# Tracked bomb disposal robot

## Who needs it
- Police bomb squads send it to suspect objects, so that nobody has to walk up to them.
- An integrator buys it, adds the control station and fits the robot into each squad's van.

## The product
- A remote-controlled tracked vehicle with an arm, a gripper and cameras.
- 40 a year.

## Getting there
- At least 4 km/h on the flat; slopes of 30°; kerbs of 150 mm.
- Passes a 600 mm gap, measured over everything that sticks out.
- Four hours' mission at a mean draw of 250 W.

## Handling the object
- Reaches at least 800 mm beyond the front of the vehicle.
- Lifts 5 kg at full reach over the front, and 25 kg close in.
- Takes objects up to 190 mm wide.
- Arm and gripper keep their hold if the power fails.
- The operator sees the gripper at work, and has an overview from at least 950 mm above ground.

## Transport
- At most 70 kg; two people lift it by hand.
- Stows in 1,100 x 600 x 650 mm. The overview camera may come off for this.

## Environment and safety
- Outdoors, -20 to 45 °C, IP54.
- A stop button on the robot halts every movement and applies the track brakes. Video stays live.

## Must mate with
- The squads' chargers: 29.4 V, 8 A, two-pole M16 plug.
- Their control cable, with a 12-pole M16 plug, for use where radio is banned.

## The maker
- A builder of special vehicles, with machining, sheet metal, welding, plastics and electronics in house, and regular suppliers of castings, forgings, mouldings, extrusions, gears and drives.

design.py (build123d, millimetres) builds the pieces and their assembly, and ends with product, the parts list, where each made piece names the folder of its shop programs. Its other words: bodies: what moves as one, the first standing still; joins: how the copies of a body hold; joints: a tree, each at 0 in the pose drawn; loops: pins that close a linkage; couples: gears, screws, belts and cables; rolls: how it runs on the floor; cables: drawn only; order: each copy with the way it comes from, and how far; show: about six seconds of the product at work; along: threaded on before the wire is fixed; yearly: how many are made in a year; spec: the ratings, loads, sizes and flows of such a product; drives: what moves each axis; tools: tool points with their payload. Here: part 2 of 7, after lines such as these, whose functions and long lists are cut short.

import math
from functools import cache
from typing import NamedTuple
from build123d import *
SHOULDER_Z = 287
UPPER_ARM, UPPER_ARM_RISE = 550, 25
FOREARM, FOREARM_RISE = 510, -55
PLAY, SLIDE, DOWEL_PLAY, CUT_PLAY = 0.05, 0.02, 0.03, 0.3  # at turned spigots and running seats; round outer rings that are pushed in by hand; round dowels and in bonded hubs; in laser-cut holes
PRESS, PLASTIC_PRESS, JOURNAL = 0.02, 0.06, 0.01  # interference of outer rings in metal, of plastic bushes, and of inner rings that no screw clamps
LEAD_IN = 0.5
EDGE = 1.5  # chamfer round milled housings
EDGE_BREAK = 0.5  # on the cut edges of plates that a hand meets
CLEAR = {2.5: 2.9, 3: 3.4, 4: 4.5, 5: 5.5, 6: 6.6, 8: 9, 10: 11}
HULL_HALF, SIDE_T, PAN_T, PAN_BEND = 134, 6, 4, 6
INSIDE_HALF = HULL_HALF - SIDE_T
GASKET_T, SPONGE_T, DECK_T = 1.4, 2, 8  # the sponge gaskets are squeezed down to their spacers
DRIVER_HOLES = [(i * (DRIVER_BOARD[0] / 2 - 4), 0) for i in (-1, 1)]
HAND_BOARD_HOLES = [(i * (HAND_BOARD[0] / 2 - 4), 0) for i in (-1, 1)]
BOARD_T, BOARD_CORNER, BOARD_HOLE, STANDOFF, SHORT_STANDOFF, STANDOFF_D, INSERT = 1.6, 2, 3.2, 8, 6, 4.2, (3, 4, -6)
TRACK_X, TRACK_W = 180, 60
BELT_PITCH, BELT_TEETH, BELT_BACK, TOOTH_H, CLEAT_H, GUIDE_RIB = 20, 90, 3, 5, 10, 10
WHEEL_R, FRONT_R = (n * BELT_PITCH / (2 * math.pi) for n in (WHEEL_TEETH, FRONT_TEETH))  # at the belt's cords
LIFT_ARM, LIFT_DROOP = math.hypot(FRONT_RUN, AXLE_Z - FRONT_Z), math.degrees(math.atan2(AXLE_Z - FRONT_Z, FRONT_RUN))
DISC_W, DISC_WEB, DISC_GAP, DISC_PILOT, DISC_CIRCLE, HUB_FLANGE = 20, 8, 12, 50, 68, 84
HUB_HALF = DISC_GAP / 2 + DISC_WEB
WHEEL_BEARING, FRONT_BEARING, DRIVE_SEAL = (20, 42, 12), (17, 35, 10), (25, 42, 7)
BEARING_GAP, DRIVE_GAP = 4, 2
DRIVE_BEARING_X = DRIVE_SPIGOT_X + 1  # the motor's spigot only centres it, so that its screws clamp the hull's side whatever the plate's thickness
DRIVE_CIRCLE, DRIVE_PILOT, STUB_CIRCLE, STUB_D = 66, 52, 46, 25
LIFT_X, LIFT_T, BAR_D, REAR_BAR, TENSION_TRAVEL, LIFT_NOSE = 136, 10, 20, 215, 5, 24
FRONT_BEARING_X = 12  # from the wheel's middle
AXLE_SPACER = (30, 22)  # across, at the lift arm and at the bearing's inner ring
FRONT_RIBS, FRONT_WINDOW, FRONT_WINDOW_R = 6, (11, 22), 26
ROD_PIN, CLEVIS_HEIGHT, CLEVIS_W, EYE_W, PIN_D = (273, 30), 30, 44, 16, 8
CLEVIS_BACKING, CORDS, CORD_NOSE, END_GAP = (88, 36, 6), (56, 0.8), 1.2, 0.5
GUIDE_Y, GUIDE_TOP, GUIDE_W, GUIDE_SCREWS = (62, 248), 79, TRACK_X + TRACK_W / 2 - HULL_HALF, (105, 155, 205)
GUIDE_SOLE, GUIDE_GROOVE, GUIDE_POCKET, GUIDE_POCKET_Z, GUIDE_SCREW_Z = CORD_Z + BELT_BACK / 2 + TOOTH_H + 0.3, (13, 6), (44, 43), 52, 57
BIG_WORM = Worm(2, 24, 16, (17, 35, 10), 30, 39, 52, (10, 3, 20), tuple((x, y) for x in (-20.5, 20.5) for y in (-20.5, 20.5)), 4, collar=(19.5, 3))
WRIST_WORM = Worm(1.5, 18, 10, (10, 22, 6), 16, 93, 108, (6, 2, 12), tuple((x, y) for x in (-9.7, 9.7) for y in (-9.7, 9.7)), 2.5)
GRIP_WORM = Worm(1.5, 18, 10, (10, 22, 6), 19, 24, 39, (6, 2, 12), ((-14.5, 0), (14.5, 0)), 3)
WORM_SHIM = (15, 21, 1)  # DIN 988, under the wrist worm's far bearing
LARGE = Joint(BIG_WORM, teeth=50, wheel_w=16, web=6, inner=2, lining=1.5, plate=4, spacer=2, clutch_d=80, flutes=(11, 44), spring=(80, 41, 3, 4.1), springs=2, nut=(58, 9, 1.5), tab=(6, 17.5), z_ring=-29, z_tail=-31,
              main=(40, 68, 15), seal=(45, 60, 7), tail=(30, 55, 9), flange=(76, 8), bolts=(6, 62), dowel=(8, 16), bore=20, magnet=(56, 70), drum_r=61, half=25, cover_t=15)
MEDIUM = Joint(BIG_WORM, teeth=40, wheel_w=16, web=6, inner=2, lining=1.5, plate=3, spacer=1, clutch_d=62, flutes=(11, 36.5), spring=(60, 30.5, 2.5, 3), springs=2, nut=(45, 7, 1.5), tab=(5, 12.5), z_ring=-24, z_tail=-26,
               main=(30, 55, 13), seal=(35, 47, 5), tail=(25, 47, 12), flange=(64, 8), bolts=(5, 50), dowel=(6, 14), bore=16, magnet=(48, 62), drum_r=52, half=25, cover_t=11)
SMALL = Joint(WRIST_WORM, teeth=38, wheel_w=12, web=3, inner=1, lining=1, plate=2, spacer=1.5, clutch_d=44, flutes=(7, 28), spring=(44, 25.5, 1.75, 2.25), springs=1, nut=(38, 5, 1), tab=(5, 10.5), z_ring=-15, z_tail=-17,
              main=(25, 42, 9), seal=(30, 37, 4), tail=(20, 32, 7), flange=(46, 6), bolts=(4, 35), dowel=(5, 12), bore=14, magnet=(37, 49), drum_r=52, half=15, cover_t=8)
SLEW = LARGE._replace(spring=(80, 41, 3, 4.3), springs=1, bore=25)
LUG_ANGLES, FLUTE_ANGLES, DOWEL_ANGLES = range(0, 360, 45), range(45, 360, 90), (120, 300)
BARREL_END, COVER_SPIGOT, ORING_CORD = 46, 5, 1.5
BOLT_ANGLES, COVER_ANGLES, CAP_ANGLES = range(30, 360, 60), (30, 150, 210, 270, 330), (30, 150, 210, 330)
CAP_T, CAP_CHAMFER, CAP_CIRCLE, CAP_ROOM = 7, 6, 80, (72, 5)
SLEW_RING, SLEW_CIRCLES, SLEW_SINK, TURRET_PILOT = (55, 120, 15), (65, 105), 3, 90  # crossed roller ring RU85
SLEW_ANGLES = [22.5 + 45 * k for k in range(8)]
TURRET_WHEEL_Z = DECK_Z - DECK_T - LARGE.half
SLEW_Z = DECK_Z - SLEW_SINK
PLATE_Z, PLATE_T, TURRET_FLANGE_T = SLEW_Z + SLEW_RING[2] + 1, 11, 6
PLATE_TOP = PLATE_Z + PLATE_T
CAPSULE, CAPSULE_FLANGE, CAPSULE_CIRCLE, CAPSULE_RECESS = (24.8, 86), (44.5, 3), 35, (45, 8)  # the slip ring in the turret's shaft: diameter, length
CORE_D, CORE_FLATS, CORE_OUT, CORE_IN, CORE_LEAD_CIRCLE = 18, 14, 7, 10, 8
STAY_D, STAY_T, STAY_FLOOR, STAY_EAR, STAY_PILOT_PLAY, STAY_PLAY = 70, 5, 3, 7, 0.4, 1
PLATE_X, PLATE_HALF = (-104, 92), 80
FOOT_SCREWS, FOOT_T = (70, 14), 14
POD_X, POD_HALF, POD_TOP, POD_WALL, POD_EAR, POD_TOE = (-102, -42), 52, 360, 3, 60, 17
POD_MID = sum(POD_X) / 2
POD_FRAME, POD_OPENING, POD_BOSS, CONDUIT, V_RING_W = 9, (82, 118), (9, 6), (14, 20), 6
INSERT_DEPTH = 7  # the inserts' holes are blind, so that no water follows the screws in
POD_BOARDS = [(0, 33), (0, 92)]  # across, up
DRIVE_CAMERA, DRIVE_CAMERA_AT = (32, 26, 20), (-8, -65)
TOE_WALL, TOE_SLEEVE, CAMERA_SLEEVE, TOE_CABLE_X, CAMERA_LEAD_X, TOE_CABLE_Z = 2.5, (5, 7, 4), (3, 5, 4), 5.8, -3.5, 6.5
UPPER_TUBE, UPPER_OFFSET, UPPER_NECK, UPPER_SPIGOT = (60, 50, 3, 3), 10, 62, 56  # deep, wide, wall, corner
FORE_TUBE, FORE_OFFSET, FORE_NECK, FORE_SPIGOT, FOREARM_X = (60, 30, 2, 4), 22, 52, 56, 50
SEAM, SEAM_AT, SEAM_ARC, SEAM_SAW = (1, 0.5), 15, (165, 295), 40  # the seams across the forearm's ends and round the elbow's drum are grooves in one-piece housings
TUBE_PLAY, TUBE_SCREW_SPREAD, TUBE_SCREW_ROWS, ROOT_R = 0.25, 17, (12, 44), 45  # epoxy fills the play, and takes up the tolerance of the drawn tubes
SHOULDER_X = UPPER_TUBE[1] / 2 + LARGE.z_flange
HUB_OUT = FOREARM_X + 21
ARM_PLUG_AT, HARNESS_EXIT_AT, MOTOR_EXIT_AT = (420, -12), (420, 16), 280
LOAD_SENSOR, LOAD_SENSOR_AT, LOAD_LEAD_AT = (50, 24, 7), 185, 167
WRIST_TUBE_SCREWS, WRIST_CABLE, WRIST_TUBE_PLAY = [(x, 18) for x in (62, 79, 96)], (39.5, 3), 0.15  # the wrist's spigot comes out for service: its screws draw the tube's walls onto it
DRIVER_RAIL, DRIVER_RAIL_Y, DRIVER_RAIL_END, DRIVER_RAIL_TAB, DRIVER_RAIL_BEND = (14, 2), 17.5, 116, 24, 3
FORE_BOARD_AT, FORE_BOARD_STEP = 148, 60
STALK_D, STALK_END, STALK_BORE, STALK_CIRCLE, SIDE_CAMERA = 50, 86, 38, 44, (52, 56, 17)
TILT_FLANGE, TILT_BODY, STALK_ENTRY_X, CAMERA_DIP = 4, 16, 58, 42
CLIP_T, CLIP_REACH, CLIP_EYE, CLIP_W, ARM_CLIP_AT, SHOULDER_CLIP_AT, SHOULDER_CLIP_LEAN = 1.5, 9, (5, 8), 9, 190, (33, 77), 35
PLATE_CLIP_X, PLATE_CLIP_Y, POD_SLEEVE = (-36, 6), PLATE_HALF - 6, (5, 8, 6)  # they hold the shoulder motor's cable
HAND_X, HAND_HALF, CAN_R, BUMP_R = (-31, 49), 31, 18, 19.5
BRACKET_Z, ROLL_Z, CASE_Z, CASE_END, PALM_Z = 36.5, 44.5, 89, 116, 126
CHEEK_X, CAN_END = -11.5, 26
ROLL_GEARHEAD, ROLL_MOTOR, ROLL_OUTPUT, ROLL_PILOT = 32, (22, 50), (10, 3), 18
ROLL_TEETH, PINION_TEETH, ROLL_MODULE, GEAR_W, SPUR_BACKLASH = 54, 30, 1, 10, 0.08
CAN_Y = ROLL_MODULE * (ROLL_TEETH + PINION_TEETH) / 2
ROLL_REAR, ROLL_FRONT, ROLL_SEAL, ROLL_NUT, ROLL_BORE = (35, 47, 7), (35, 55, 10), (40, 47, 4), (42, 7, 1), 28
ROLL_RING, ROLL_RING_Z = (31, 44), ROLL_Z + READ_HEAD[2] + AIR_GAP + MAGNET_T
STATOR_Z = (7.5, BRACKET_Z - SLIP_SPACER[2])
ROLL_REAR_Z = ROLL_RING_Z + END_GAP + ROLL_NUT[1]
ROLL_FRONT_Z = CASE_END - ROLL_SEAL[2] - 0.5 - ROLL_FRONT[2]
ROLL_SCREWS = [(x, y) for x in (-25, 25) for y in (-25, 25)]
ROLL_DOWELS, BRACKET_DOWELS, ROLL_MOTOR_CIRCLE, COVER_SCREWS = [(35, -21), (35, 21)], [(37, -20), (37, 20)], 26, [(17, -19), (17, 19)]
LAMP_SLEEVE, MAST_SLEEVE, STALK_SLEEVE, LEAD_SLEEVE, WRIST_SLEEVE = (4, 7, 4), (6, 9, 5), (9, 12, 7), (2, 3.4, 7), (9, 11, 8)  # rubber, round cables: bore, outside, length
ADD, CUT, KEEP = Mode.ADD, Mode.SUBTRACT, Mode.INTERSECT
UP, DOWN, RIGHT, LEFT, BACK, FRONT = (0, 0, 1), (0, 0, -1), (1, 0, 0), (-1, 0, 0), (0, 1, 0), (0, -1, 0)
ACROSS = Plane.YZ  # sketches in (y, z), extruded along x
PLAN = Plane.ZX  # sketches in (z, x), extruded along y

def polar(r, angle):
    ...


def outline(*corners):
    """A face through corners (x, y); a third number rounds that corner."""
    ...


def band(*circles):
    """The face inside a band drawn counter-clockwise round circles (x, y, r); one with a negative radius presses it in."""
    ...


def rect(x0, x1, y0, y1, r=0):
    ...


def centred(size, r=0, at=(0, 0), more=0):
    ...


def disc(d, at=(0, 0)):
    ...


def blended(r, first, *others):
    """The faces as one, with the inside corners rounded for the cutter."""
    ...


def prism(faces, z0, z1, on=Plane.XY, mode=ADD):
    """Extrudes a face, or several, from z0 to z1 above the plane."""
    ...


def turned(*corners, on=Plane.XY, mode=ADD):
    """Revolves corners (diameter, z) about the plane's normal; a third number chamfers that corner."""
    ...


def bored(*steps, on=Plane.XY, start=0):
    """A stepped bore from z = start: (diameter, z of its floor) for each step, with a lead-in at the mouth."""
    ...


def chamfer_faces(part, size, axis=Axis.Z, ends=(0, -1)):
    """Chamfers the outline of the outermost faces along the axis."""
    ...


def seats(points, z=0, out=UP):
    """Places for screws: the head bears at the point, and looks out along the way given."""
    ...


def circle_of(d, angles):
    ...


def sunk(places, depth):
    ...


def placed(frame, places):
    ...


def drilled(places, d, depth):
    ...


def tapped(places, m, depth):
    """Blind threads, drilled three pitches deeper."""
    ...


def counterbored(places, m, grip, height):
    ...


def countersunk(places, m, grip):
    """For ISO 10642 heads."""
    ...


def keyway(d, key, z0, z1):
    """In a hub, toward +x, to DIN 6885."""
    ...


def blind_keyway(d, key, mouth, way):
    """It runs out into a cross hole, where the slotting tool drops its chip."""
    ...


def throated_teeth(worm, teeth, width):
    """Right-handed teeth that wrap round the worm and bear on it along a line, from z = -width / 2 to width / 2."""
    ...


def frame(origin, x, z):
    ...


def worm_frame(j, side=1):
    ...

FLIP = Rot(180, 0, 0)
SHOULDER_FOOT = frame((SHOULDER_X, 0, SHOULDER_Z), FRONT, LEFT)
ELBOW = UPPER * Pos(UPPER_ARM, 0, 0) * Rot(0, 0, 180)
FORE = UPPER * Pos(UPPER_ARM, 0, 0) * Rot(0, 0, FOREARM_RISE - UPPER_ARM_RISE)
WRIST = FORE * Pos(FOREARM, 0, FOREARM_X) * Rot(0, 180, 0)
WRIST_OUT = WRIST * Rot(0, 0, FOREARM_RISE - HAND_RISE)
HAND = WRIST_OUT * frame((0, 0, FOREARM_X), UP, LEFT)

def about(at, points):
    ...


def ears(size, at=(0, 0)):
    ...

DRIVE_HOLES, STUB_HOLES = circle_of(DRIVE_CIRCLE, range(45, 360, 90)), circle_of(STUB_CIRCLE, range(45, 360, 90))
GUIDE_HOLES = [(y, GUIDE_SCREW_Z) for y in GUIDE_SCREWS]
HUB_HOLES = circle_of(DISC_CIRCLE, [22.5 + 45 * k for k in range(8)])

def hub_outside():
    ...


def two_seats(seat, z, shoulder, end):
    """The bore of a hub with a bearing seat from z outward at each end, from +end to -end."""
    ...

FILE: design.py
@cache
def make_drive_hub():
    d = WHEEL_BEARING[0] + 0.02
    with BuildPart() as hub:
        turned(*hub_outside(), (d, HUB_HALF, LEAD_IN), (d, -HUB_HALF, LEAD_IN))
        keyway(WHEEL_BEARING[0], 6, -HUB_HALF, HUB_HALF)
        drilled(seats(HUB_HOLES, DISC_GAP / 2), 5, DISC_GAP)
    return hub.part


@cache
def make_idler_hub():
    with BuildPart() as hub:
        turned(*hub_outside(), *two_seats(WHEEL_BEARING[1] - PRESS, BEARING_GAP / 2, 37, HUB_HALF))
        drilled(seats(HUB_HOLES, DISC_GAP / 2), 5, DISC_GAP)
    return hub.part


@cache
def make_drive_housing():
    seat, pilot = WHEEL_BEARING[1] - PRESS, DRIVE_PILOT - PLAY
    shoulder, end = DRIVE_BEARING_X + WHEEL_BEARING[2], TRACK_X - HUB_HALF - 1
    with BuildPart() as housing:
        turned((seat, INSIDE_HALF + 0.5, LEAD_IN), (pilot, INSIDE_HALF + 0.5, LEAD_IN), (pilot, HULL_HALF), (80, HULL_HALF), (80, HULL_HALF + 6, 1), (DRIVE_PILOT, HULL_HALF + 6), (DRIVE_PILOT, end, 1),
               (seat, end, LEAD_IN), (seat, shoulder + DRIVE_GAP), (37, shoulder + DRIVE_GAP), (37, shoulder), (seat, shoulder))
        drilled(seats(DRIVE_HOLES, HULL_HALF + 6), CLEAR[5], 6)
    return housing.part


SHAFT_END = TRACK_X + HUB_HALF - END_GAP  # short of the hub, so that the cap clamps what sits on the shaft
WHEEL_KEY = (6, 6, 22)


def key_outline(key, z):
    """A round-ended key along z, as a sketch on the plane across x."""
    return band((0, z - (key[2] - key[0]) / 2, key[0] / 2), (0, z + (key[2] - key[0]) / 2, key[0] / 2))


@cache
def make_drive_shaft():
    d, start = WHEEL_BEARING[0], INSIDE_HALF + 0.2
    with BuildPart() as shaft:
        turned((0, start), (26, start, LEAD_IN), (26, DRIVE_BEARING_X), (d, DRIVE_BEARING_X), (d, SHAFT_END, LEAD_IN), (0, SHAFT_END))
        bored((12.02, start + 24), start=start)
        blind_keyway(12, 4, start, 1)
        prism(key_outline(WHEEL_KEY, TRACK_X), d / 2 - 3.5, d, ACROSS, CUT)
        tapped(seats([(0, 0)], SHAFT_END), 8, 16)
    return shaft.part


@cache
def make_stub_axle():
    d, journal, shoulder, end = WHEEL_BEARING[0], STUB_D - PLAY, TRACK_X - HUB_HALF, SHAFT_END
    with BuildPart() as stub:
        turned((0, INSIDE_HALF - 8), (58, INSIDE_HALF - 8, LEAD_IN), (58, INSIDE_HALF), (journal, INSIDE_HALF), (journal, shoulder, LEAD_IN), (d, shoulder), (d, end, LEAD_IN), (0, end))
        drilled(seats(STUB_HOLES, INSIDE_HALF), CLEAR[5], 8)
        tapped(seats([(0, 0)], end), 8, 16)
    return stub.part


@cache
def make_axle_cap():
    with BuildPart() as cap:
        turned((CLEAR[8], 0), (26, 0), (26, 1), (46, 1), (46, 7, 3), (CLEAR[8], 7))
    return cap.part


@cache
def make_front_wheel():
    d, half, groove = 2 * (FRONT_R - BELT_BACK / 2 - TOOTH_H - 0.03), DISC_GAP / 2 + DISC_W, DISC_GAP / 2
    floor, face = d - 2 * (GUIDE_RIB - TOOTH_H + 1), FRONT_BEARING_X + FRONT_BEARING[2]
    with BuildPart() as wheel:
        turned((d - 10, -face), (d - 10, -half), (d, -half, 1), (d, -groove), (floor, -groove), (floor, groove), (d, groove), (d, half, 1), (d - 10, half), (d - 10, face),
               *two_seats(FRONT_BEARING[1] - PRESS, FRONT_BEARING_X, 30, face))
        prism([Rot(0, 0, 360 * k / FRONT_RIBS) * centred(FRONT_WINDOW, FRONT_WINDOW[0] / 2, (FRONT_WINDOW_R, 0)) for k in range(FRONT_RIBS)], -face, face, mode=CUT)
    return wheel.part


FRONT_END = TRACK_X + FRONT_BEARING_X + FRONT_BEARING[2]
FRONT_SHOULDER = TRACK_X - FRONT_BEARING_X - FRONT_BEARING[2]
LIFT_MID = LIFT_X + LIFT_T / 2


@cache
def make_front_axle():
    d, shoulder, end = FRONT_BEARING[0], FRONT_SHOULDER, FRONT_END - END_GAP
    with BuildPart() as bar:
        turned((0, -end), (d, -end, LEAD_IN), (d, -shoulder), (BAR_D, -shoulder), (BAR_D, shoulder), (d, shoulder), (d, end, LEAD_IN), (0, end))
        tapped(seats([(0, 0)], end) + seats([(0, 0)], -end, DOWN), 6, 16)
        drilled(seats([(BAR_D / 2, 0, s * LIFT_MID) for s in (-1, 1)], out=RIGHT), 5, BAR_D)
    return bar.part


@cache
def make_axle_spacer():
    """Leads a front wheel's side thrust into the lift arm, past the tension screw."""
    bore, (outside, nose), length = BAR_D + 0.1, AXLE_SPACER, FRONT_SHOULDER - LIFT_X - LIFT_T
    with BuildPart() as spacer:
        turned((bore, 0, LEAD_IN), (outside, 0, EDGE_BREAK), (outside, length, (outside - nose) / 2), (bore, length))
    return spacer.part


@cache
def make_crossbar():
    with BuildPart() as bar:
        turned((0, -LIFT_X), (BAR_D, -LIFT_X, LEAD_IN), (BAR_D, LIFT_X, LEAD_IN), (0, LIFT_X))
        tapped(seats([(0, 0)], LIFT_X) + seats([(0, 0)], -LIFT_X, DOWN), 8, 18)
    return bar.part


def tension_slot(x):
    return band((x - TENSION_TRAVEL, 0, BAR_D / 2 + 0.1), (x + TENSION_TRAVEL, 0, BAR_D / 2 + 0.1))


@cache
def make_lift_arm():
    nose, half = LIFT_ARM + LIFT_NOSE, LIFT_T / 2
    with BuildPart() as arm:
        prism(band((0, 0, 22), (nose - 9, -9, 9), (nose - 9, 9, 9)), -half, half)
        prism([disc(STUB_D + 3), tension_slot(LIFT_ARM), band((50, 0, 9), (105, 0, 9)), band((135, 0, 8), (180, 0, 8))], -half, half, mode=CUT)
        chamfer(arm.faces().filter_by(Axis.Z).edges(), EDGE_BREAK)
        drilled(seats([(REAR_BAR, 0)], half), CLEAR[8], LIFT_T)
        drilled(seats([(nose, 0, 0)], out=RIGHT), CLEAR[5], LIFT_NOSE)
    return arm.part


BRACKET_NOSE, ROD_SLOT = LIFT_ARM + 18, 16


@cache
def make_rod_bracket():
    half = CLEVIS_W / 2
    with BuildPart() as bracket:
        prism(band((REAR_BAR - TENSION_TRAVEL, 0, 15), (BRACKET_NOSE - 6, -9, 6), (BRACKET_NOSE - 6, 12, 6), (*ROD_PIN, 10), (250, 24, -10)), -half, half)
        chamfer_faces(bracket, 1)
        prism([tension_slot(REAR_BAR), disc(BAR_D + 0.1, (LIFT_ARM, 0)), disc(16, (254, -2))], -half, half, mode=CUT)
        prism(rect(-EYE_W / 2 - 0.2, EYE_W / 2 + 0.2, 0, BRACKET_NOSE), ROD_SLOT, 50, PLAN, CUT)
        drilled(seats([ROD_PIN], -half, DOWN), PIN_D, half)
        drilled(seats([ROD_PIN], half), 6, half)
        drilled(seats([(BRACKET_NOSE, 0, 0)], out=RIGHT), 6, 18)
    return bracket.part


GUIDE_GRIP, GUIDE_WASHER = 12.5, (6.4, 18, 1.6)


@cache
def make_track_guide():
    """A skid behind the whole width of the belt; the guide lugs run in its groove."""
    (y0, y1), sole, top, middle = GUIDE_Y, GUIDE_SOLE, GUIDE_TOP, TRACK_X - HULL_HALF
    with BuildPart() as guide:
        prism(outline((y0, sole + 12, 5), (y0 + 22, sole, 30), (y1 - 22, sole, 30), (y1, sole + 12, 5), (y1 - 18, top, 8), (y0 + 18, top, 8)), 0, GUIDE_W)
        prism(rect(y0, y1, 0, sole + GUIDE_GROOVE[1]), middle - GUIDE_GROOVE[0] / 2, middle + GUIDE_GROOVE[0] / 2, mode=CUT)
        prism([centred(GUIDE_POCKET, 8.5, (y, GUIDE_POCKET_Z)) for y in GUIDE_SCREWS], GUIDE_GRIP, GUIDE_W, mode=CUT)
        drilled(seats(GUIDE_HOLES, GUIDE_GRIP), CLEAR[6], GUIDE_GRIP)
    return guide.part


# ================================================================ worm joints
def worm_neck(w):
    return w.pitch_d - 2.5 * w.module - 0.6


def worm_ends(w):
    return -w.far - w.bearing[2], w.near + w.bearing[2] - 0.5


def worm_gap(w):
    """Width of the thread's groove at its floor."""
    return math.pi * w.module / 2 - 2.5 * w.module * math.tan(math.radians(20))


def worm_blank(w):
    """The near bearing is pressed on at the bench; the far journal slides into its bearing."""
    d, far, neck, tip, (start, end) = w.bearing[0] + JOURNAL, w.bearing[0] - JOURNAL, worm_neck(w), w.pitch_d + 2 * w.module, worm_ends(w)
    with BuildPart() as blank:
        turned((0, start), (far, start, LEAD_IN), (far, -w.far), (neck, -w.far), (neck, -w.thread), (tip, -w.thread, w.module), (tip, w.thread, w.module), (neck, w.thread),
               (neck, w.near), (d, w.near), (d, end, 0.3), (0, end), on=Plane.XY.rotated((0, 0, 90)))
        if w.collar:
            for z in (-w.far, w.near - w.collar[1]):
                prism(disc(w.collar[0]), z, z + w.collar[1])
        drilled(seats([(0, 0)], end), w.input[0] + 0.02, w.input[2])
    return blank.part


def worm(w):
    blank, lead, end = worm_blank(w), math.pi * w.module, worm_ends(w)[1]
    tip, root = w.pitch_d / 2 + w.module, w.pitch_d / 2 - 1.25 * w.module
    floor, mouth = worm_gap(w) / 2, worm_gap(w) / 2 + (tip + 0.2 - root) * math.tan(math.radians(20))
    section = Face(Wire.make_polygon([(root, 0, -floor), (tip + 0.2, 0, -mouth), (tip + 0.2, 0, mouth), (root, 0, floor)]))
    groove = Solid.sweep(section, Wire([Edge.make_helix(lead, lead, w.pitch_d / 2)]), is_frenet=True)
    with BuildPart() as part:
        add(blank)
        for k in range(-math.ceil(w.thread / lead + 0.4), math.ceil(w.thread / lead + 0.4)):
            add(Pos(0, 0, k * lead) * groove, mode=CUT)
        blind_keyway(*w.input[:2], end, -1)
    return part.part


@cache
def make_worm():
    return worm(BIG_WORM)


@cache
def make_wrist_worm():
    return worm(WRIST_WORM)


@cache
def make_grip_worm():
    return worm(GRIP_WORM)


def lining_lugs(j, play=0):
    """They run in notches of the wheel's rim."""
    return [disc(2 * j.worm.module - play, at) for at in circle_of(j.recess_d, LUG_ANGLES)]


@cache
def worm_wheel(j):
    with BuildPart() as wheel:
        add(throated_teeth(j.worm, j.teeth, j.wheel_w))
        for z0, z1 in ((j.web / 2, j.wheel_w), (-j.wheel_w, -j.web / 2)):
            prism(disc(j.recess_d).fuse(*lining_lugs(j)).clean().face(), z0, z1, mode=CUT)
        bored((j.main[0] + PLAY, -j.wheel_w), start=j.web / 2)
    return wheel.part


def flutes(j, play=0):
    """Four along the shaft; the clutch plates' lugs run in them."""
    return [disc(j.flutes[0] - play, at) for at in circle_of(j.flutes[1], FLUTE_ANGLES)]


def clutch_plate(j, thickness):
    with BuildPart() as plate:
        prism(disc(j.clutch_d), 0, thickness)
        prism(disc(j.main[0] + CUT_PLAY).cut(*flutes(j, CUT_PLAY)).face(), 0, thickness, mode=CUT)
    return plate.part


def lining(j):
    with BuildPart() as part:
        prism([disc(j.clutch_d), *lining_lugs(j, CUT_PLAY)], 0, j.lining)
        prism(disc(j.main[0] + 0.5), 0, j.lining, mode=CUT)
    return part.part


def shaft_tail(j):
    """The encoder's ring and the tail bearing slide onto one journal; the clutch's thread begins at its shoulder."""
    journal, end = j.tail[0] - JOURNAL, j.z_tail - j.tail[2]
    return [(j.bore, end, LEAD_IN), (journal, end, LEAD_IN), (journal, j.z_ring), (j.main[0], j.z_ring, 1)]


def clutch_grooves(j):
    """The flutes, and the slot for the washer's tab and the encoder ring's tongue."""
    width, floor = j.slot
    prism(flutes(j), j.z_ring, j.z_plate + 0.5, mode=CUT)
    prism(band((0, j.z_ring, width / 2), (0, j.z_thread, width / 2)), floor, j.main[0], ACROSS, CUT)


def bolt_holes(j):
    return circle_of(j.bolts[1], BOLT_ANGLES)


def dowel_seats(j):
    """Two dowels carry the torque from the shaft's flange into the link."""
    return seats(circle_of(j.bolts[1], DOWEL_ANGLES), j.z_flange)


def dowel_holes(j, place):
    """In the link; place: the joint's frame."""
    drilled(placed(place, sunk(dowel_seats(j), -j.dowel[1] - 3)), j.dowel[0] + DOWEL_PLAY, j.dowel[1] + 3 - j.flange[1])


def hollow_shaft(j):
    shoulder, top, flange = j.z_main + j.main[2], j.z_flange + j.flange[1], j.flange[0] - PLAY
    with BuildPart() as shaft:
        turned(*shaft_tail(j), (j.main[0], shoulder), (j.seal[0], shoulder, LEAD_IN), (j.seal[0], j.z_flange), (flange, j.z_flange), (flange, top, LEAD_IN), (j.bore, top, LEAD_IN))
        clutch_grooves(j)
        drilled(seats(bolt_holes(j), top), j.bolts[0], j.flange[1])
        drilled(sunk(dowel_seats(j), -j.flange[1]), j.dowel[0], j.flange[1])
    return shaft.part


TURRET_FLANGE_Z = SLEW_Z + SLEW_RING[2] - TURRET_WHEEL_Z
CAPSULE_HOLES = circle_of(CAPSULE_CIRCLE, range(0, 360, 120))


@cache
def make_turret_shaft():
    """Its bore holds the slip ring, whose flange lies in the recess under the turret's plate."""
    j, pilot, flange, under = SLEW, SLEW_RING[0] - 0.02, SLEW.flange[0] - PLAY, TURRET_FLANGE_Z
    top = under + TURRET_FLANGE_T
    recess, floor = CAPSULE_RECESS[0], top - CAPSULE_RECESS[1]
    with BuildPart() as shaft:
        turned(*shaft_tail(j), (j.main[0], j.z_main), (47, j.z_main, LEAD_IN), (47, under - 6), (pilot, under - 6, LEAD_IN), (pilot, under), (flange, under), (flange, top, LEAD_IN),
               (recess, top, LEAD_IN), (recess, floor), (j.bore, floor, LEAD_IN))
        clutch_grooves(j)
        drilled(seats(circle_of(SLEW_CIRCLES[0], SLEW_ANGLES), top), CLEAR[5], TURRET_FLANGE_T)
        tapped(seats(CAPSULE_HOLES, floor), 3, 6)
    return shaft.part


def head_holes(r):
    """The two screws of an encoder's read head."""
    return [(r + 3.5, y) for y in (-5, 5)]


def cover_seats(j):
    return seats(circle_of(2 * j.room_r + 8, COVER_ANGLES), -j.half - 4, DOWN)


def cap_seats(z, out=DOWN):
    return seats(circle_of(CAP_CIRCLE, CAP_ANGLES), z, out)


def tail_seat(j, mouth):
    """A cover's corners from the mouth of the tail bearing's seat, round the boss behind it."""
    seat, floor, lip = j.tail[1] - PRESS, j.z_tail - j.tail[2], j.tail[1] - round((j.tail[1] - j.tail[0]) / 4)
    return [(seat, mouth, LEAD_IN), (seat, floor), (lip, floor), (lip, j.z_boss), (j.boss_d, j.z_boss, LEAD_IN), (j.boss_d, j.z_cover)]


def cover(j):
    """Carries the tail bearing and the read head; an O-ring seals its spigot."""
    spigot, top = 2 * j.room_r - PLAY, COVER_SPIGOT - j.half
    with BuildPart() as part:
        turned(*tail_seat(j, j.z_floor), (2 * j.drum_r, j.z_cover, LEAD_IN), (2 * j.drum_r, -j.half, LEAD_IN), (spigot, -j.half), (spigot, top - 3.6), (j.groove_d, top - 3.6), (j.groove_d, top - 1.4), (spigot, top - 1.4),
               (spigot, top, LEAD_IN), (spigot - 8, top), (spigot - 8, j.z_floor))
        counterbored(cover_seats(j), 3, 4, j.cover_t - 4)
        tapped(cap_seats(j.z_cover), 3, 6)
        drilled(seats(head_holes(j.head_r), j.z_floor), 2.5, j.z_floor - j.z_cover)
        drilled(seats([(j.head_r + 3, 0)], j.z_floor), LEAD_SLEEVE[1], j.z_floor - j.z_cover)
    return part.part


@cache
def make_wrist_cover():
    j = SMALL
    spigot = 2 * j.room_r - PLAY
    with BuildPart() as part:
        turned(*tail_seat(j, j.z_tail), (2 * j.drum_r, j.z_cover, LEAD_IN), (2 * j.drum_r, -j.half, LEAD_IN), (spigot, -j.half), (spigot, 2 - j.half, 0.3), (spigot - 3, 2 - j.half), (spigot - 3, j.z_floor),
               (j.tail[1] + 4, j.z_floor), (j.tail[1] + 4, j.z_tail))
        prism(rect(20, j.room_r + 1, -11, 11, 3.5), j.z_floor, 2 - j.half, mode=CUT)
        drilled(cap_seats(j.z_cover), CLEAR[3], j.cover_t)
        drilled(seats([WRIST_CABLE], -j.half), WRIST_SLEEVE[1], j.cover_t)
        drilled(seats(head_holes(j.head_r), j.z_floor), 2.5, j.z_floor - j.z_cover)
        drilled(seats([(j.head_r + 3, 0)], j.z_floor), LEAD_SLEEVE[1], j.z_floor - j.z_cover)
    return part.part


@cache
def make_hub_cap():
    """Closes a joint; its hollow and channel lead the cables into the shaft."""
    d = 2 * MEDIUM.drum_r
    with BuildPart() as cap:
        turned((0, CAP_ROOM[1]), (CAP_ROOM[0], CAP_ROOM[1]), (CAP_ROOM[0], 0), (d, 0), (d, CAP_T, CAP_CHAMFER), (0, CAP_T))
        prism(rect(20, 46, -10, 10, 5), 0, CAP_ROOM[1], mode=CUT)
        countersunk(cap_seats(CAP_T, UP), 3, CAP_T)
    return cap.part


def worm_bore(w, place, shim=0):
    """Both bearings slide into one bore, and the motor's spigot holds them against its floor. A bore that is reamed runs out round a shim."""
    floor = worm_ends(w)[0]
    steps = [(w.bearing[1] + SLIDE, floor - 0.4), (w.bearing[1] - 0.4, floor - shim)] if shim else [(w.bearing[1] + SLIDE, floor), (w.bearing[1] - 5, floor - 1)]
    bored(*steps, on=Plane(place), start=w.motor_face)
    tapped(placed(place, seats(w.screws, w.motor_face)), w.screw_m, 2 * w.screw_m + 1.5)


def wheel_room(j):
    """Room for the wheel, and seats for the main bearing and its seal."""
    bored((2 * j.room_r, j.z_main), start=-j.half)
    bored((j.main[1] - PRESS, j.z_main + j.main[2]), start=j.z_main)
    bored((j.seal[1], j.z_main), start=j.z_face)


def barrel(j, side=1):
    face, top = side * j.worm.motor_face, j.centre + j.half
    return outline((face, 10), (face, top, 2), (-side * BARREL_END, top, 16), (-side * BARREL_END, 10))


def cross_seam(x, z):
    prism(centred((SEAM[0], 2 * SEAM[1]), 0, (x, MEDIUM.drum_r)), z - FORE_TUBE[1] / 2, z + FORE_TUBE[1] / 2, mode=CUT)


def drum_seam(j):
    """It runs out as its saw does."""
    floor = 2 * (j.drum_r - SEAM[1])
    first, last = circle_of(floor + SEAM_SAW, SEAM_ARC)
    for cut in (outline((0, 0), first, polar(2 * floor, sum(SEAM_ARC) / 2), last).cut(disc(floor)).face(), disc(SEAM_SAW, first), disc(SEAM_SAW, last)):
        prism(cut, -SEAM[0] / 2, SEAM[0] / 2, mode=CUT)


def tube_spigot(tube, y, z, x0, x1, play=TUBE_PLAY):
    with BuildPart() as spigot:
        prism(centred((tube[0] - 2 * tube[2], tube[1] - 2 * tube[2]), tube[3] - tube[2] + 1, (y, z), -play), x0, x1, ACROSS)
        chamfer_faces(spigot, LEAD_IN, Axis.X, (-1,))
    return spigot.part


def both_sides(points, half, z=0):
    return seats(points, z + half) + seats(points, z - half, DOWN)


def tube_holes(neck, y):
    return [(neck + x, y + s * TUBE_SCREW_SPREAD) for x in TUBE_SCREW_ROWS for s in (-1, 1)]


UPPER_INSIDE, FORE_INSIDE = (t[1] / 2 - t[2] - TUBE_PLAY for t in (UPPER_TUBE, FORE_TUBE))
WRIST_INSIDE = FORE_TUBE[1] / 2 - FORE_TUBE[2] - WRIST_TUBE_PLAY
RAIL_SEATS = seats([(WRIST_WORM.motor_face, DRIVER_RAIL_Y, z) for z in (2, -6)], out=RIGHT)

SHOULDER_CLIP = Pos(*SHOULDER_CLIP_AT, -LARGE.half) * Rot(0, 0, SHOULDER_CLIP_LEAN - 90) * FLIP
FORE_END = [(0, 0, MEDIUM.drum_r), (FORE_NECK, -14, 0), (FORE_NECK, FORE_OFFSET + FORE_TUBE[0] / 2, 0)]
FOOT_Y = PLATE_TOP - SHOULDER_Z
FOOT_SEATS = seats([(i * FOOT_SCREWS[0], FOOT_Y + FOOT_T, k * FOOT_SCREWS[1]) for i in (-1, 1) for k in (-1, 1)], out=BACK)


@cache
def make_turret_housing():
    j = LARGE
    with BuildPart() as housing:
        prism(blended(10.5, disc(2 * j.drum_r), barrel(j).cut(rect(0, 99, 0, 25)).face()), -j.half, j.half)
        turned((0, j.half), (TURRET_PILOT - PLAY, j.half), (TURRET_PILOT - PLAY, j.half + 3, LEAD_IN), (0, j.half + 3))
        bored((2 * j.room_r, j.z_main), (SLEW_RING[0] + 3, j.half + 3), start=-j.half)
        worm_bore(j.worm, worm_frame(j))
        tapped(sunk(cover_seats(j), 4), 3, 7.5)
        tapped(seats(circle_of(SLEW_CIRCLES[1], SLEW_ANGLES), j.half), 5, 12)
    return housing.part


@cache
def make_shoulder_housing():
    j, toe = LARGE, FOOT_SCREWS[0] + 9
    with BuildPart() as housing:
        prism(blended(8.5, disc(2 * j.drum_r), barrel(j, -1), outline((-toe, FOOT_Y), (toe, FOOT_Y), (toe, FOOT_Y + FOOT_T, 3), (52, FOOT_Y + FOOT_T), (52, -10), (-52, -10), (-52, FOOT_Y + FOOT_T), (-toe, FOOT_Y + FOOT_T, 3))), -j.half, j.half)
        chamfer_faces(housing, EDGE)
        turned((0, j.half), (92, j.half), (92, j.z_face, EDGE), (0, j.z_face))
        wheel_room(j)
        worm_bore(j.worm, worm_frame(j, -1))
        tapped(sunk(cover_seats(j), 4), 3, 7.5)
        drilled(FOOT_SEATS, CLEAR[6], FOOT_T)
        tapped([SHOULDER_CLIP], 4, 7.5)
    return housing.part


@cache
def make_elbow_housing():
    j, y, deep = MEDIUM, -UPPER_OFFSET, UPPER_TUBE[0] / 2
    end = UPPER_NECK + UPPER_SPIGOT
    with BuildPart() as housing:
        prism(blended(5.5, disc(2 * j.drum_r), barrel(j), rect(0, UPPER_NECK, y - deep, y + deep)), -j.half, j.half)
        chamfer_faces(housing, EDGE)
        drum_seam(j)
        turned((0, j.half), (88, j.half), (88, j.z_face, LEAD_IN), (0, j.z_face))
        add(tube_spigot(UPPER_TUBE, y, 0, UPPER_NECK, end))
        wheel_room(j)
        worm_bore(j.worm, worm_frame(j))
        tapped(sunk(cover_seats(j), 4), 3, 7.5)
        drilled(seats([(end, y, 0)], out=RIGHT), 22, 42)
        tapped(both_sides(tube_holes(UPPER_NECK, y), UPPER_INSIDE), 5, 10.5)
    return housing.part


@cache
def make_wrist_housing():
    j, end = SMALL, WRIST_WORM.motor_face
    with BuildPart() as housing:
        prism(band(*FORE_END, (-18, j.drum_r - 8, 8)), -j.half, j.half)
        chamfer_faces(housing, EDGE)
        cross_seam(-SEAM_AT, 0)
        turned((0, j.half), (50, j.half), (50, j.z_face, LEAD_IN), (0, j.z_face))
        add(tube_spigot(FORE_TUBE, FORE_OFFSET, 0, FORE_NECK, end, WRIST_TUBE_PLAY))
        wheel_room(j)
        worm_bore(j.worm, worm_frame(j), WORM_SHIM[2])
        tapped(cap_seats(-j.half), 3, 11)
        drilled(seats([(end, WRIST_CABLE[1], -2)], out=RIGHT), 14, end - WRIST_CABLE[0])
        drilled(seats([WRIST_CABLE], -j.half, DOWN), 11, j.half + 2)
        tapped(both_sides(WRIST_TUBE_SCREWS, WRIST_INSIDE), 5, 9.5)
        tapped(RAIL_SEATS, 3, 7)
    return housing.part


@cache
def make_large_clutch_plate():
    return clutch_plate(LARGE, LARGE.plate)


@cache
def make_large_inner_plate():
    return clutch_plate(LARGE, LARGE.inner)


@cache
def make_elbow_clutch_plate():
    return clutch_plate(MEDIUM, MEDIUM.plate)


@cache
def make_elbow_inner_plate():
    return clutch_plate(MEDIUM, MEDIUM.inner)


@cache
def make_wrist_clutch_plate():
    return clutch_plate(SMALL, SMALL.plate)


@cache
def make_wrist_inner_plate():
    return clutch_plate(SMALL, SMALL.inner)


@cache
def make_large_lining():
    return lining(LARGE)


@cache
def make_elbow_lining():
    return lining(MEDIUM)


@cache
def make_wrist_lining():
    return lining(SMALL)


@cache
def make_shoulder_shaft():
    return hollow_shaft(LARGE)


@cache
def make_elbow_shaft():
    return hollow_shaft(MEDIUM)


@cache
def make_wrist_shaft():
    return hollow_shaft(SMALL)


@cache
def make_large_cover():
    return cover(LARGE)


@cache
def make_elbow_cover():
    return cover(MEDIUM)


# ================================================================ turret
POD_HOLES = [(POD_MID, s * POD_EAR) for s in (-1, 1)]
POD_H, POD_MOUTH, AXIS_Z = POD_TOP - PLATE_TOP, POD_X[0] + POD_WALL + GASKET_T, SHOULDER_Z - PLATE_TOP
POD_PLACES = [frame((POD_X[1] - POD_WALL - POD_BOSS[1], y, z), FRONT, LEFT) for y, z in POD_BOARDS]
POD_POSTS = [p * Pos(*h) for p in POD_PLACES for h in DRIVER_HOLES]
POD_LID_HOLES = [(s * (POD_OPENING[0] / 4 + POD_HALF / 2), POD_H / 2 + k * 53) for s in (-1, 1) for k in (-1, 0, 1)]
POD_LID_SEATS = seats([(POD_MOUTH, *p) for p in POD_LID_HOLES], out=LEFT)
POD_CONDUIT, POD_EXIT = frame((-UPPER_TUBE[1] / 2, 0, AXIS_Z), BACK, RIGHT), Pos(POD_MID - 8, 12, POD_H)
TOE_ENTRY, CAMERA_ENTRY = seats([(x, -POD_TOE, TOE_CABLE_Z) for x in (TOE_CABLE_X, CAMERA_LEAD_X)], out=FRONT)
PLATE_CLIPS = [Pos(x, PLATE_CLIP_Y) for x in PLATE_CLIP_X]
STAY_HOLES = circle_of(CAP_CIRCLE, CAP_ANGLES[::2])
GROMMET_BORE, GROMMET_HOLE = 10, 14


@cache
def make_turret_plate():
    """Its top is at z = 0."""
    x0, x1 = PLATE_X
    with BuildPart() as plate:
        prism(outline((x0, -68, 16), (-40, -PLATE_HALF, 30), (x1, -PLATE_HALF, 12), (x1, PLATE_HALF, 12), (-40, PLATE_HALF, 30), (x0, 68, 16)), -PLATE_T, 0)
        chamfer_faces(plate, 1, ends=(-1,))
        bored((LARGE.flange[0], TURRET_FLANGE_T - PLATE_T - 1), (LARGE.bore, 0), start=-PLATE_T)
        countersunk(seats(circle_of(SLEW_CIRCLES[0], SLEW_ANGLES)), 5, PLATE_T)
        drilled(placed(Pos(0, 0, -PLATE_TOP) * SHOULDER_FOOT, sunk(FOOT_SEATS, FOOT_T)), 6, PLATE_T)
        drilled(seats(POD_HOLES + ears(DRIVE_CAMERA, DRIVE_CAMERA_AT)) + PLATE_CLIPS, 4, PLATE_T)
    return plate.part


def core_outline(play=0):
    """The slip ring's core, with its two flats."""
    return (disc(CORE_D + play) & centred((CORE_FLATS + play, 2 * CORE_D))).face()


@cache
def make_slip_ring_stay():
    """Centred on the cover's boss. It holds the slip ring's core by its flats, loosely, so that no side load reaches the capsule."""
    with BuildPart() as stay:
        prism(blended(3, disc(STAY_D), band(*[(*p, STAY_EAR) for p in STAY_HOLES])), -STAY_T, 0)
        bored((LARGE.boss_d + STAY_PILOT_PLAY, STAY_FLOOR - STAY_T))
        prism(core_outline(STAY_PLAY), -STAY_T, 0, mode=CUT)
        drilled(seats(STAY_HOLES), CLEAR[3], STAY_T)
    return stay.part


def hood_plan(inset):
    x0, x1, half = POD_MOUTH + inset, POD_X[1] - inset, POD_HALF - inset
    return outline((x0, -half), (x1, -half, 7 - inset), (x1, half, 7 - inset), (x0, half))


def pod_plan(inset):
    """The hood and its toe from above, that far inside the skin."""
    half = POD_TOE - inset
    return blended(1, hood_plan(inset), rect(POD_X[1] - 12, half, -half, half, max(4 - inset, 1)))


def pod_face():
    return outline((-POD_HALF, GASKET_T), (POD_HALF, GASKET_T), (POD_HALF, POD_H, 6), (-POD_HALF, POD_H, 6))


def pod_opening():
    return centred(POD_OPENING, 3, (0, POD_H / 2))


@cache
def make_pod_gasket():
    with BuildPart() as gasket:
        prism(pod_plan(0), 0, SPONGE_T)
        prism(pod_plan(POD_WALL + 1.5), 0, SPONGE_T, mode=CUT)
    return gasket.part


@cache
def make_pod():
    """Holds two drivers, which face its lid; its toe covers the cables from the turret's shaft. It stands on its two ears, over a gasket.
    The arm's cables lie loose in the conduit, and twist from their plugs to the arm's tube."""
    x1, w, toe = POD_X[1], POD_WALL, POD_TOE - TOE_WALL
    with BuildPart() as pod:
        prism(hood_plan(0), 0, POD_H)
        fillet(pod.faces().sort_by(Axis.Z)[-1].edges().sort_by(Axis.X)[1:], 6)
        prism(rect(x1 - 5, POD_TOE, -POD_TOE, POD_TOE, 4), 0, 13)
        prism(band(*[(*p, 8) for p in POD_HOLES]), 0, 6)
        prism(disc(CONDUIT[1], (0, AXIS_Z)), x1, POD_CONDUIT.position.X - 1, ACROSS)
        prism(rect(POD_MOUTH + POD_FRAME, x1 - w, w - POD_HALF, POD_HALF - w, 4), 0, POD_H - w, mode=CUT)
        prism(pod_opening(), POD_MOUTH, POD_MOUTH + POD_FRAME, ACROSS, CUT)
        prism(rect(x1 - 12, toe, -toe, toe, 3), 0, 10.5, mode=CUT)
        prism(pod_plan(-0.3), 0, GASKET_T, mode=CUT)
        with Locations(*POD_POSTS):
            Cylinder(POD_BOSS[0] / 2, POD_BOSS[1], align=(Align.CENTER, Align.CENTER, Align.MAX))
        drilled(POD_POSTS + POD_LID_SEATS, INSERT[1], INSERT_DEPTH)
        drilled(seats(POD_HOLES, 6), CLEAR[4], 6)
        drilled([POD_CONDUIT], CONDUIT[0], POD_CONDUIT.position.X - x1 + w)
        drilled([POD_EXIT], POD_SLEEVE[1], w)
        drilled([TOE_ENTRY], TOE_SLEEVE[1], TOE_WALL)
        drilled([CAMERA_ENTRY], CAMERA_SLEEVE[1], TOE_WALL)
    return pod.part


@cache
def make_pod_lid():
    """Its six feet set the gasket's squeeze."""
    x0 = POD_X[0]
    with BuildPart() as lid:
        prism(pod_face(), x0, x0 + POD_WALL, ACROSS)
        chamfer_faces(lid, 1.5, Axis.X, (0,))
        prism([centred((4, 3), 1, (x0, y)) for y in (-30, -10, 10, 30)], 10, POD_H - 20)
        prism([disc(6, p) for p in POD_LID_HOLES], x0 + POD_WALL, POD_MOUTH, ACROSS)
        prism([disc(CLEAR[3], p) for p in POD_LID_HOLES], x0, POD_MOUTH, ACROSS, CUT)
    return lid.part


@cache
def make_pod_lid_gasket():
    with BuildPart() as gasket:
        prism(pod_face(), 0, SPONGE_T)
        prism([pod_opening(), *[disc(6, p) for p in POD_LID_HOLES]], 0, SPONGE_T, mode=CUT)
    return gasket.part


# ================================================================ arm links
ROOT_SEATS = seats(bolt_holes(LARGE), LARGE.flange[1] + 12 - UPPER_TUBE[1] / 2)
HUB_FLOOR = MEDIUM.z_flange + MEDIUM.flange[1] + 8
UPPER_TUBE_SEATS = both_sides([p for x, y in tube_holes(UPPER_NECK, UPPER_OFFSET) for p in ((x, y), (UPPER_ARM - x, y))], UPPER_TUBE[1] / 2)
FORE_TUBE_SEATS, WRIST_TUBE_SEATS = (both_sides(holes, FORE_TUBE[1] / 2, FOREARM_X) for holes in (tube_holes(FORE_NECK, FORE_OFFSET), [(FOREARM - x, y) for x, y in WRIST_TUBE_SCREWS]))
ARM_CLIP = Pos(ARM_CLIP_AT, UPPER_OFFSET + ARM_PLUG_AT[1] + CLIP_REACH, -UPPER_TUBE[1] / 2) * FLIP
ARM_PLUG_SEAT, HARNESS_EXIT = (Pos(x, UPPER_OFFSET + y, -UPPER_TUBE[1] / 2) * FLIP for x, y in (ARM_PLUG_AT, HARNESS_EXIT_AT))
MOTOR_EXIT = frame((MOTOR_EXIT_AT, UPPER_OFFSET - UPPER_TUBE[0] / 2, 0), RIGHT, FRONT)
LOAD_SEAT, LOAD_LEAD = (frame((x, UPPER_OFFSET + UPPER_TUBE[0] / 2, 0), RIGHT, BACK) for x in (LOAD_SENSOR_AT, LOAD_LEAD_AT))
FORE_FLOOR, WRIST_IN_FORE = FOREARM_X - FORE_TUBE[1] / 2 + FORE_TUBE[2], FORE.inverse() * WRIST
FORE_BAYS = [(FORE_BOARD_AT + k * FORE_BOARD_STEP, DRIVER_RAIL_Y) for k in range(3)]
FORE_PLACES = seats(FORE_BAYS, FORE_FLOOR + SHORT_STANDOFF)
FORE_POSTS = seats([p for at in FORE_BAYS for p in about(at, HAND_BOARD_HOLES)], FORE_FLOOR)
RAIL_NUT, RAIL_END_SEAT = Pos(*FORE_BAYS[0], FORE_FLOOR + DRIVER_RAIL[1]), Pos(*FORE_BAYS[0], FORE_FLOOR - FORE_TUBE[2]) * FLIP
DRIVER_RAIL_LINE = [(DRIVER_RAIL_END, FORE_FLOOR), (FOREARM - WRIST_WORM.motor_face, FORE_FLOOR), (FOREARM - WRIST_WORM.motor_face, FORE_FLOOR + DRIVER_RAIL_TAB)]


@cache
def make_arm_root():
    half, deep, end = UPPER_TUBE[1] / 2, UPPER_TUBE[0] / 2, UPPER_NECK + UPPER_SPIGOT
    with BuildPart() as root:
        prism(blended(12, disc(2 * ROOT_R), rect(0, UPPER_NECK, UPPER_OFFSET - deep, UPPER_OFFSET + deep)), -half, half)
        chamfer_faces(root, EDGE)
        add(tube_spigot(UPPER_TUBE, UPPER_OFFSET, 0, UPPER_NECK, end))
        bored((LARGE.flange[0], LARGE.flange[1] - half), (36, half - 3), start=-half)
        bored((CONDUIT[0] + 4, half - 3), start=half)
        counterbored(ROOT_SEATS, 6, 12, 2 * half)
        dowel_holes(LARGE, Pos(0, 0, -SHOULDER_X))
        drilled(seats([(end, 0, 0)], out=RIGHT), 16, end)
        tapped(both_sides(tube_holes(UPPER_NECK, UPPER_OFFSET), UPPER_INSIDE), 5, 10.5)
    return root.part


def box_tube(tube, y, z, x0, x1):
    prism(centred(tube, tube[3], (y, z)), x0, x1, ACROSS)
    prism(centred(tube, tube[3] - tube[2], (y, z), -tube[2]), x0, x1, ACROSS, CUT)


@cache
def make_upper_arm_tube():
    with BuildPart() as tube:
        box_tube(UPPER_TUBE, UPPER_OFFSET, 0, UPPER_NECK, UPPER_ARM - UPPER_NECK)
        drilled(UPPER_TUBE_SEATS, CLEAR[5], UPPER_TUBE[2])
        drilled([ARM_PLUG_SEAT], 12, UPPER_TUBE[2])
        drilled([HARNESS_EXIT, MOTOR_EXIT], GROMMET_HOLE, UPPER_TUBE[2])
        drilled([LOAD_LEAD], CLEAR[5], UPPER_TUBE[2])
        drilled([ARM_CLIP], 4, UPPER_TUBE[2])
    return tube.part


@cache
def make_forearm_hub():
    j, half, end, drum = MEDIUM, FORE_TUBE[1] / 2, FORE_NECK + FORE_SPIGOT, 2 * MEDIUM.drum_r - 1
    with BuildPart() as hub:
        prism(band(*FORE_END), FOREARM_X - half, FOREARM_X + half)
        cross_seam(SEAM_AT, FOREARM_X)
        turned((0, j.z_flange), (drum, j.z_flange, 1), (drum, FOREARM_X - half), (0, FOREARM_X - half))
        turned((0, FOREARM_X + half), (drum, FOREARM_X + half), (drum, HUB_OUT, LEAD_IN), (0, HUB_OUT))
        add(tube_spigot(FORE_TUBE, FORE_OFFSET, FOREARM_X, FORE_NECK, end))
        bored((j.flange[0], j.z_flange + j.flange[1]), (j.bore + 8, HUB_FLOOR), start=j.z_flange)
        prism(disc(70), HUB_FLOOR, HUB_OUT, mode=CUT)
        drilled(seats(bolt_holes(j), HUB_FLOOR), CLEAR[5], 8)
        dowel_holes(j, Location())
        tapped(cap_seats(HUB_OUT, UP), 3, 6)
        drilled(seats([(end, FORE_OFFSET - 2, FOREARM_X + 3.5)], out=RIGHT), 14, end - 20)
        tapped(both_sides(tube_holes(FORE_NECK, FORE_OFFSET), FORE_INSIDE, FOREARM_X), 4, 7.5)
    return hub.part


@cache
def make_forearm_tube():
    """Closed all round, for the torsion of a sideways push."""
    with BuildPart() as tube:
        box_tube(FORE_TUBE, FORE_OFFSET, FOREARM_X, FORE_NECK, FOREARM - FORE_NECK)
        drilled(FORE_TUBE_SEATS, CLEAR[4], FORE_TUBE[2])
        drilled(WRIST_TUBE_SEATS, CLEAR[5], FORE_TUBE[2])
        drilled([RAIL_END_SEAT], CLEAR[3], FORE_TUBE[2])
    return tube.part


@cache
def make_driver_rail():
    """Carries the hand's three drivers. It is screwed to the wrist's spigot, and slides out of the forearm with the wrist's drive."""
    (width, t), ((x0, z0), _, (x1, z1)) = DRIVER_RAIL, DRIVER_RAIL_LINE
    with BuildPart() as rail:
        prism(outline((z0, x0), (z0, x1, DRIVER_RAIL_BEND + t), (z1, x1), (z1, x1 - t), (z0 + t, x1 - t, DRIVER_RAIL_BEND), (z0 + t, x0)), DRIVER_RAIL_Y - width / 2, DRIVER_RAIL_Y + width / 2, PLAN)
        drilled([*sunk(FORE_POSTS, -t), RAIL_NUT], STANDOFF_D, t)
        drilled(placed(WRIST_IN_FORE, sunk(RAIL_SEATS, -t)), CLEAR[3], t)
    return rail.part


ELBOW_CAP = ELBOW * Pos(0, 0, MEDIUM.z_cover) * FLIP
STALK_H = STALK_END - TILT_FLANGE + MEDIUM.z_cover
STALK_HOLES = circle_of(STALK_CIRCLE, (45, 225))
STALK_ENTRY = frame((STALK_D / 2, 0, STALK_ENTRY_X + MEDIUM.z_cover), UP, RIGHT)
CAMERA_TILT, TILT_SEATS = ELBOW_CAP * Pos(0, 0, STALK_H), seats(STALK_HOLES, TILT_FLANGE - 2.5)


@cache
def make_elbow_cap():
    """The elbow's cap, with the stalk of the side camera."""
    d = 2 * MEDIUM.drum_r
    with BuildPart() as cap:
        turned((STALK_BORE, CAP_ROOM[1]), (CAP_ROOM[0], CAP_ROOM[1]), (CAP_ROOM[0], 0), (d, 0), (d, CAP_T, CAP_CHAMFER), (STALK_D, CAP_T), (STALK_D, STALK_H, LEAD_IN), (STALK_BORE, STALK_H))
        countersunk(cap_seats(CAP_T, UP), 3, CAP_T)
        tapped(seats(STALK_HOLES, STALK_H), 2.5, 7.5)
        drilled([STALK_ENTRY], STALK_SLEEVE[1], 10)
    return cap.part


# ================================================================ wrist and roll
def hand_outline(top_r):
    (x0, x1), h = HAND_X, HAND_HALF
    return blended(5.5, outline((x0, -h, 4), (x1, -h, 20), (x1, h, 20), (x0, h, 4)), outline((-top_r, 0), (top_r, 0), (top_r, CAN_Y + top_r, top_r), (-top_r, CAN_Y + top_r, top_r)))


WRIST_IN_HAND = HAND.inverse() * WRIST_OUT
CHEEK_SEAT = SMALL.z_flange + SMALL.flange[1] + 6
ROLL_HEAD, ROLL_HEAD_R = Pos(0, 0, ROLL_Z) * Rot(0, 0, -90), ROLL_RING[1] / 2
SLIP_RING_HOLES = [(0, -19), (0, 19)]
ROLL_MOTOR_HOLES = about((0, CAN_Y), circle_of(ROLL_MOTOR_CIRCLE, range(45, 360, 90)))
CASE_SEAT, SHROUD_X = 107, 19


@cache
def make_wrist_bracket():
    j, h = SMALL, HAND_HALF
    with BuildPart() as bracket:
        prism(outline((-h, BRACKET_Z), (-h, -h, h), (h, -h, h), (h, BRACKET_Z)), HAND_X[0], CHEEK_X, ACROSS)
        prism(hand_outline(CAN_R), -h, BRACKET_Z, mode=KEEP)
        prism(hand_outline(CAN_R), BRACKET_Z, ROLL_Z)
        bored((53, j.z_flange), (j.flange[0], j.z_flange + j.flange[1]), (j.bore + 6, FOREARM_X + CHEEK_X), on=Plane(WRIST_IN_HAND), start=FOREARM_X + HAND_X[0])
        counterbored(placed(WRIST_IN_HAND, seats(bolt_holes(j), CHEEK_SEAT)), 4, 6, 6)
        dowel_holes(j, WRIST_IN_HAND)
        tapped(seats([(CHEEK_X, y, z) for z, y in COVER_SCREWS], out=RIGHT), 3, 7)
        drilled(seats(BRACKET_DOWELS, ROLL_Z), 4 + DOWEL_PLAY, ROLL_Z - BRACKET_Z)
        drilled(seats([(0, 0)], ROLL_Z), ROLL_RING[0] + 1, ROLL_Z - STATOR_Z[1])
        drilled(seats([(0, CAN_Y)], ROLL_Z), ROLL_GEARHEAD + 0.5, ROLL_Z - STATOR_Z[1])
        tapped(seats(ROLL_SCREWS, ROLL_Z), 4, 9)
        drilled(seats(SLIP_RING_HOLES, ROLL_Z), 3, 8)
        drilled(placed(ROLL_HEAD, seats(head_holes(ROLL_HEAD_R))), 2.5, 8)
        drilled(placed(ROLL_HEAD, seats([(ROLL_HEAD_R + 3, 0)])), 3.4, 8)
    return bracket.part


@cache
def make_roll_housing():
    with BuildPart() as housing:
        prism(hand_outline(CAN_R), ROLL_Z, CASE_Z)
        bored((ROLL_REAR[1] + 1.5, ROLL_REAR_Z + ROLL_REAR[2] + 2), start=CASE_Z)
        bored((ROLL_REAR[1] - PRESS, ROLL_REAR_Z), (ROLL_REAR[1] - 2, ROLL_Z), start=ROLL_REAR_Z + ROLL_REAR[2] + 2)
        prism(disc(ROLL_GEARHEAD + 0.5, (0, CAN_Y)), ROLL_Z, CASE_Z - 4, mode=CUT)
        prism(rect(-11, 11, 2 - HAND_HALF, -10, 5.5), ROLL_Z, ROLL_Z + 6, mode=CUT)
        prism(rect(28, 45, -15, 15, 6), ROLL_Z, CASE_Z - 8, mode=CUT)
        drilled(seats([(0, CAN_Y)], CASE_Z), ROLL_PILOT, 4)
        countersunk(seats(ROLL_MOTOR_HOLES, CASE_Z), 3, 4)
        drilled(seats(ROLL_SCREWS, CASE_Z), CLEAR[4], CASE_Z - ROLL_Z)
        drilled(seats(ROLL_DOWELS, CASE_Z) + seats(BRACKET_DOWELS, ROLL_Z, DOWN), 4, 6)
    return housing.part


@cache
def make_gear_case():
    with BuildPart() as case:
        prism(hand_outline(BUMP_R), CASE_Z, CASE_END)
        chamfer_faces(case, 1)
        prism([disc(ROLL_MODULE * ROLL_TEETH + 4.5), disc(ROLL_MODULE * PINION_TEETH + 4.5, (0, CAN_Y))], CASE_Z, ROLL_FRONT_Z, mode=CUT)
        bored((ROLL_FRONT[1] - PRESS, ROLL_FRONT_Z + ROLL_FRONT[2]), start=ROLL_FRONT_Z)
        bored((ROLL_SEAL[1], ROLL_FRONT_Z), start=CASE_END)
        counterbored(seats(ROLL_SCREWS, CASE_SEAT), 4, CASE_SEAT - CASE_Z, CASE_END - CASE_SEAT)
        drilled(seats(ROLL_DOWELS, CASE_Z, DOWN), 4.03, 7.5)
    return case.part
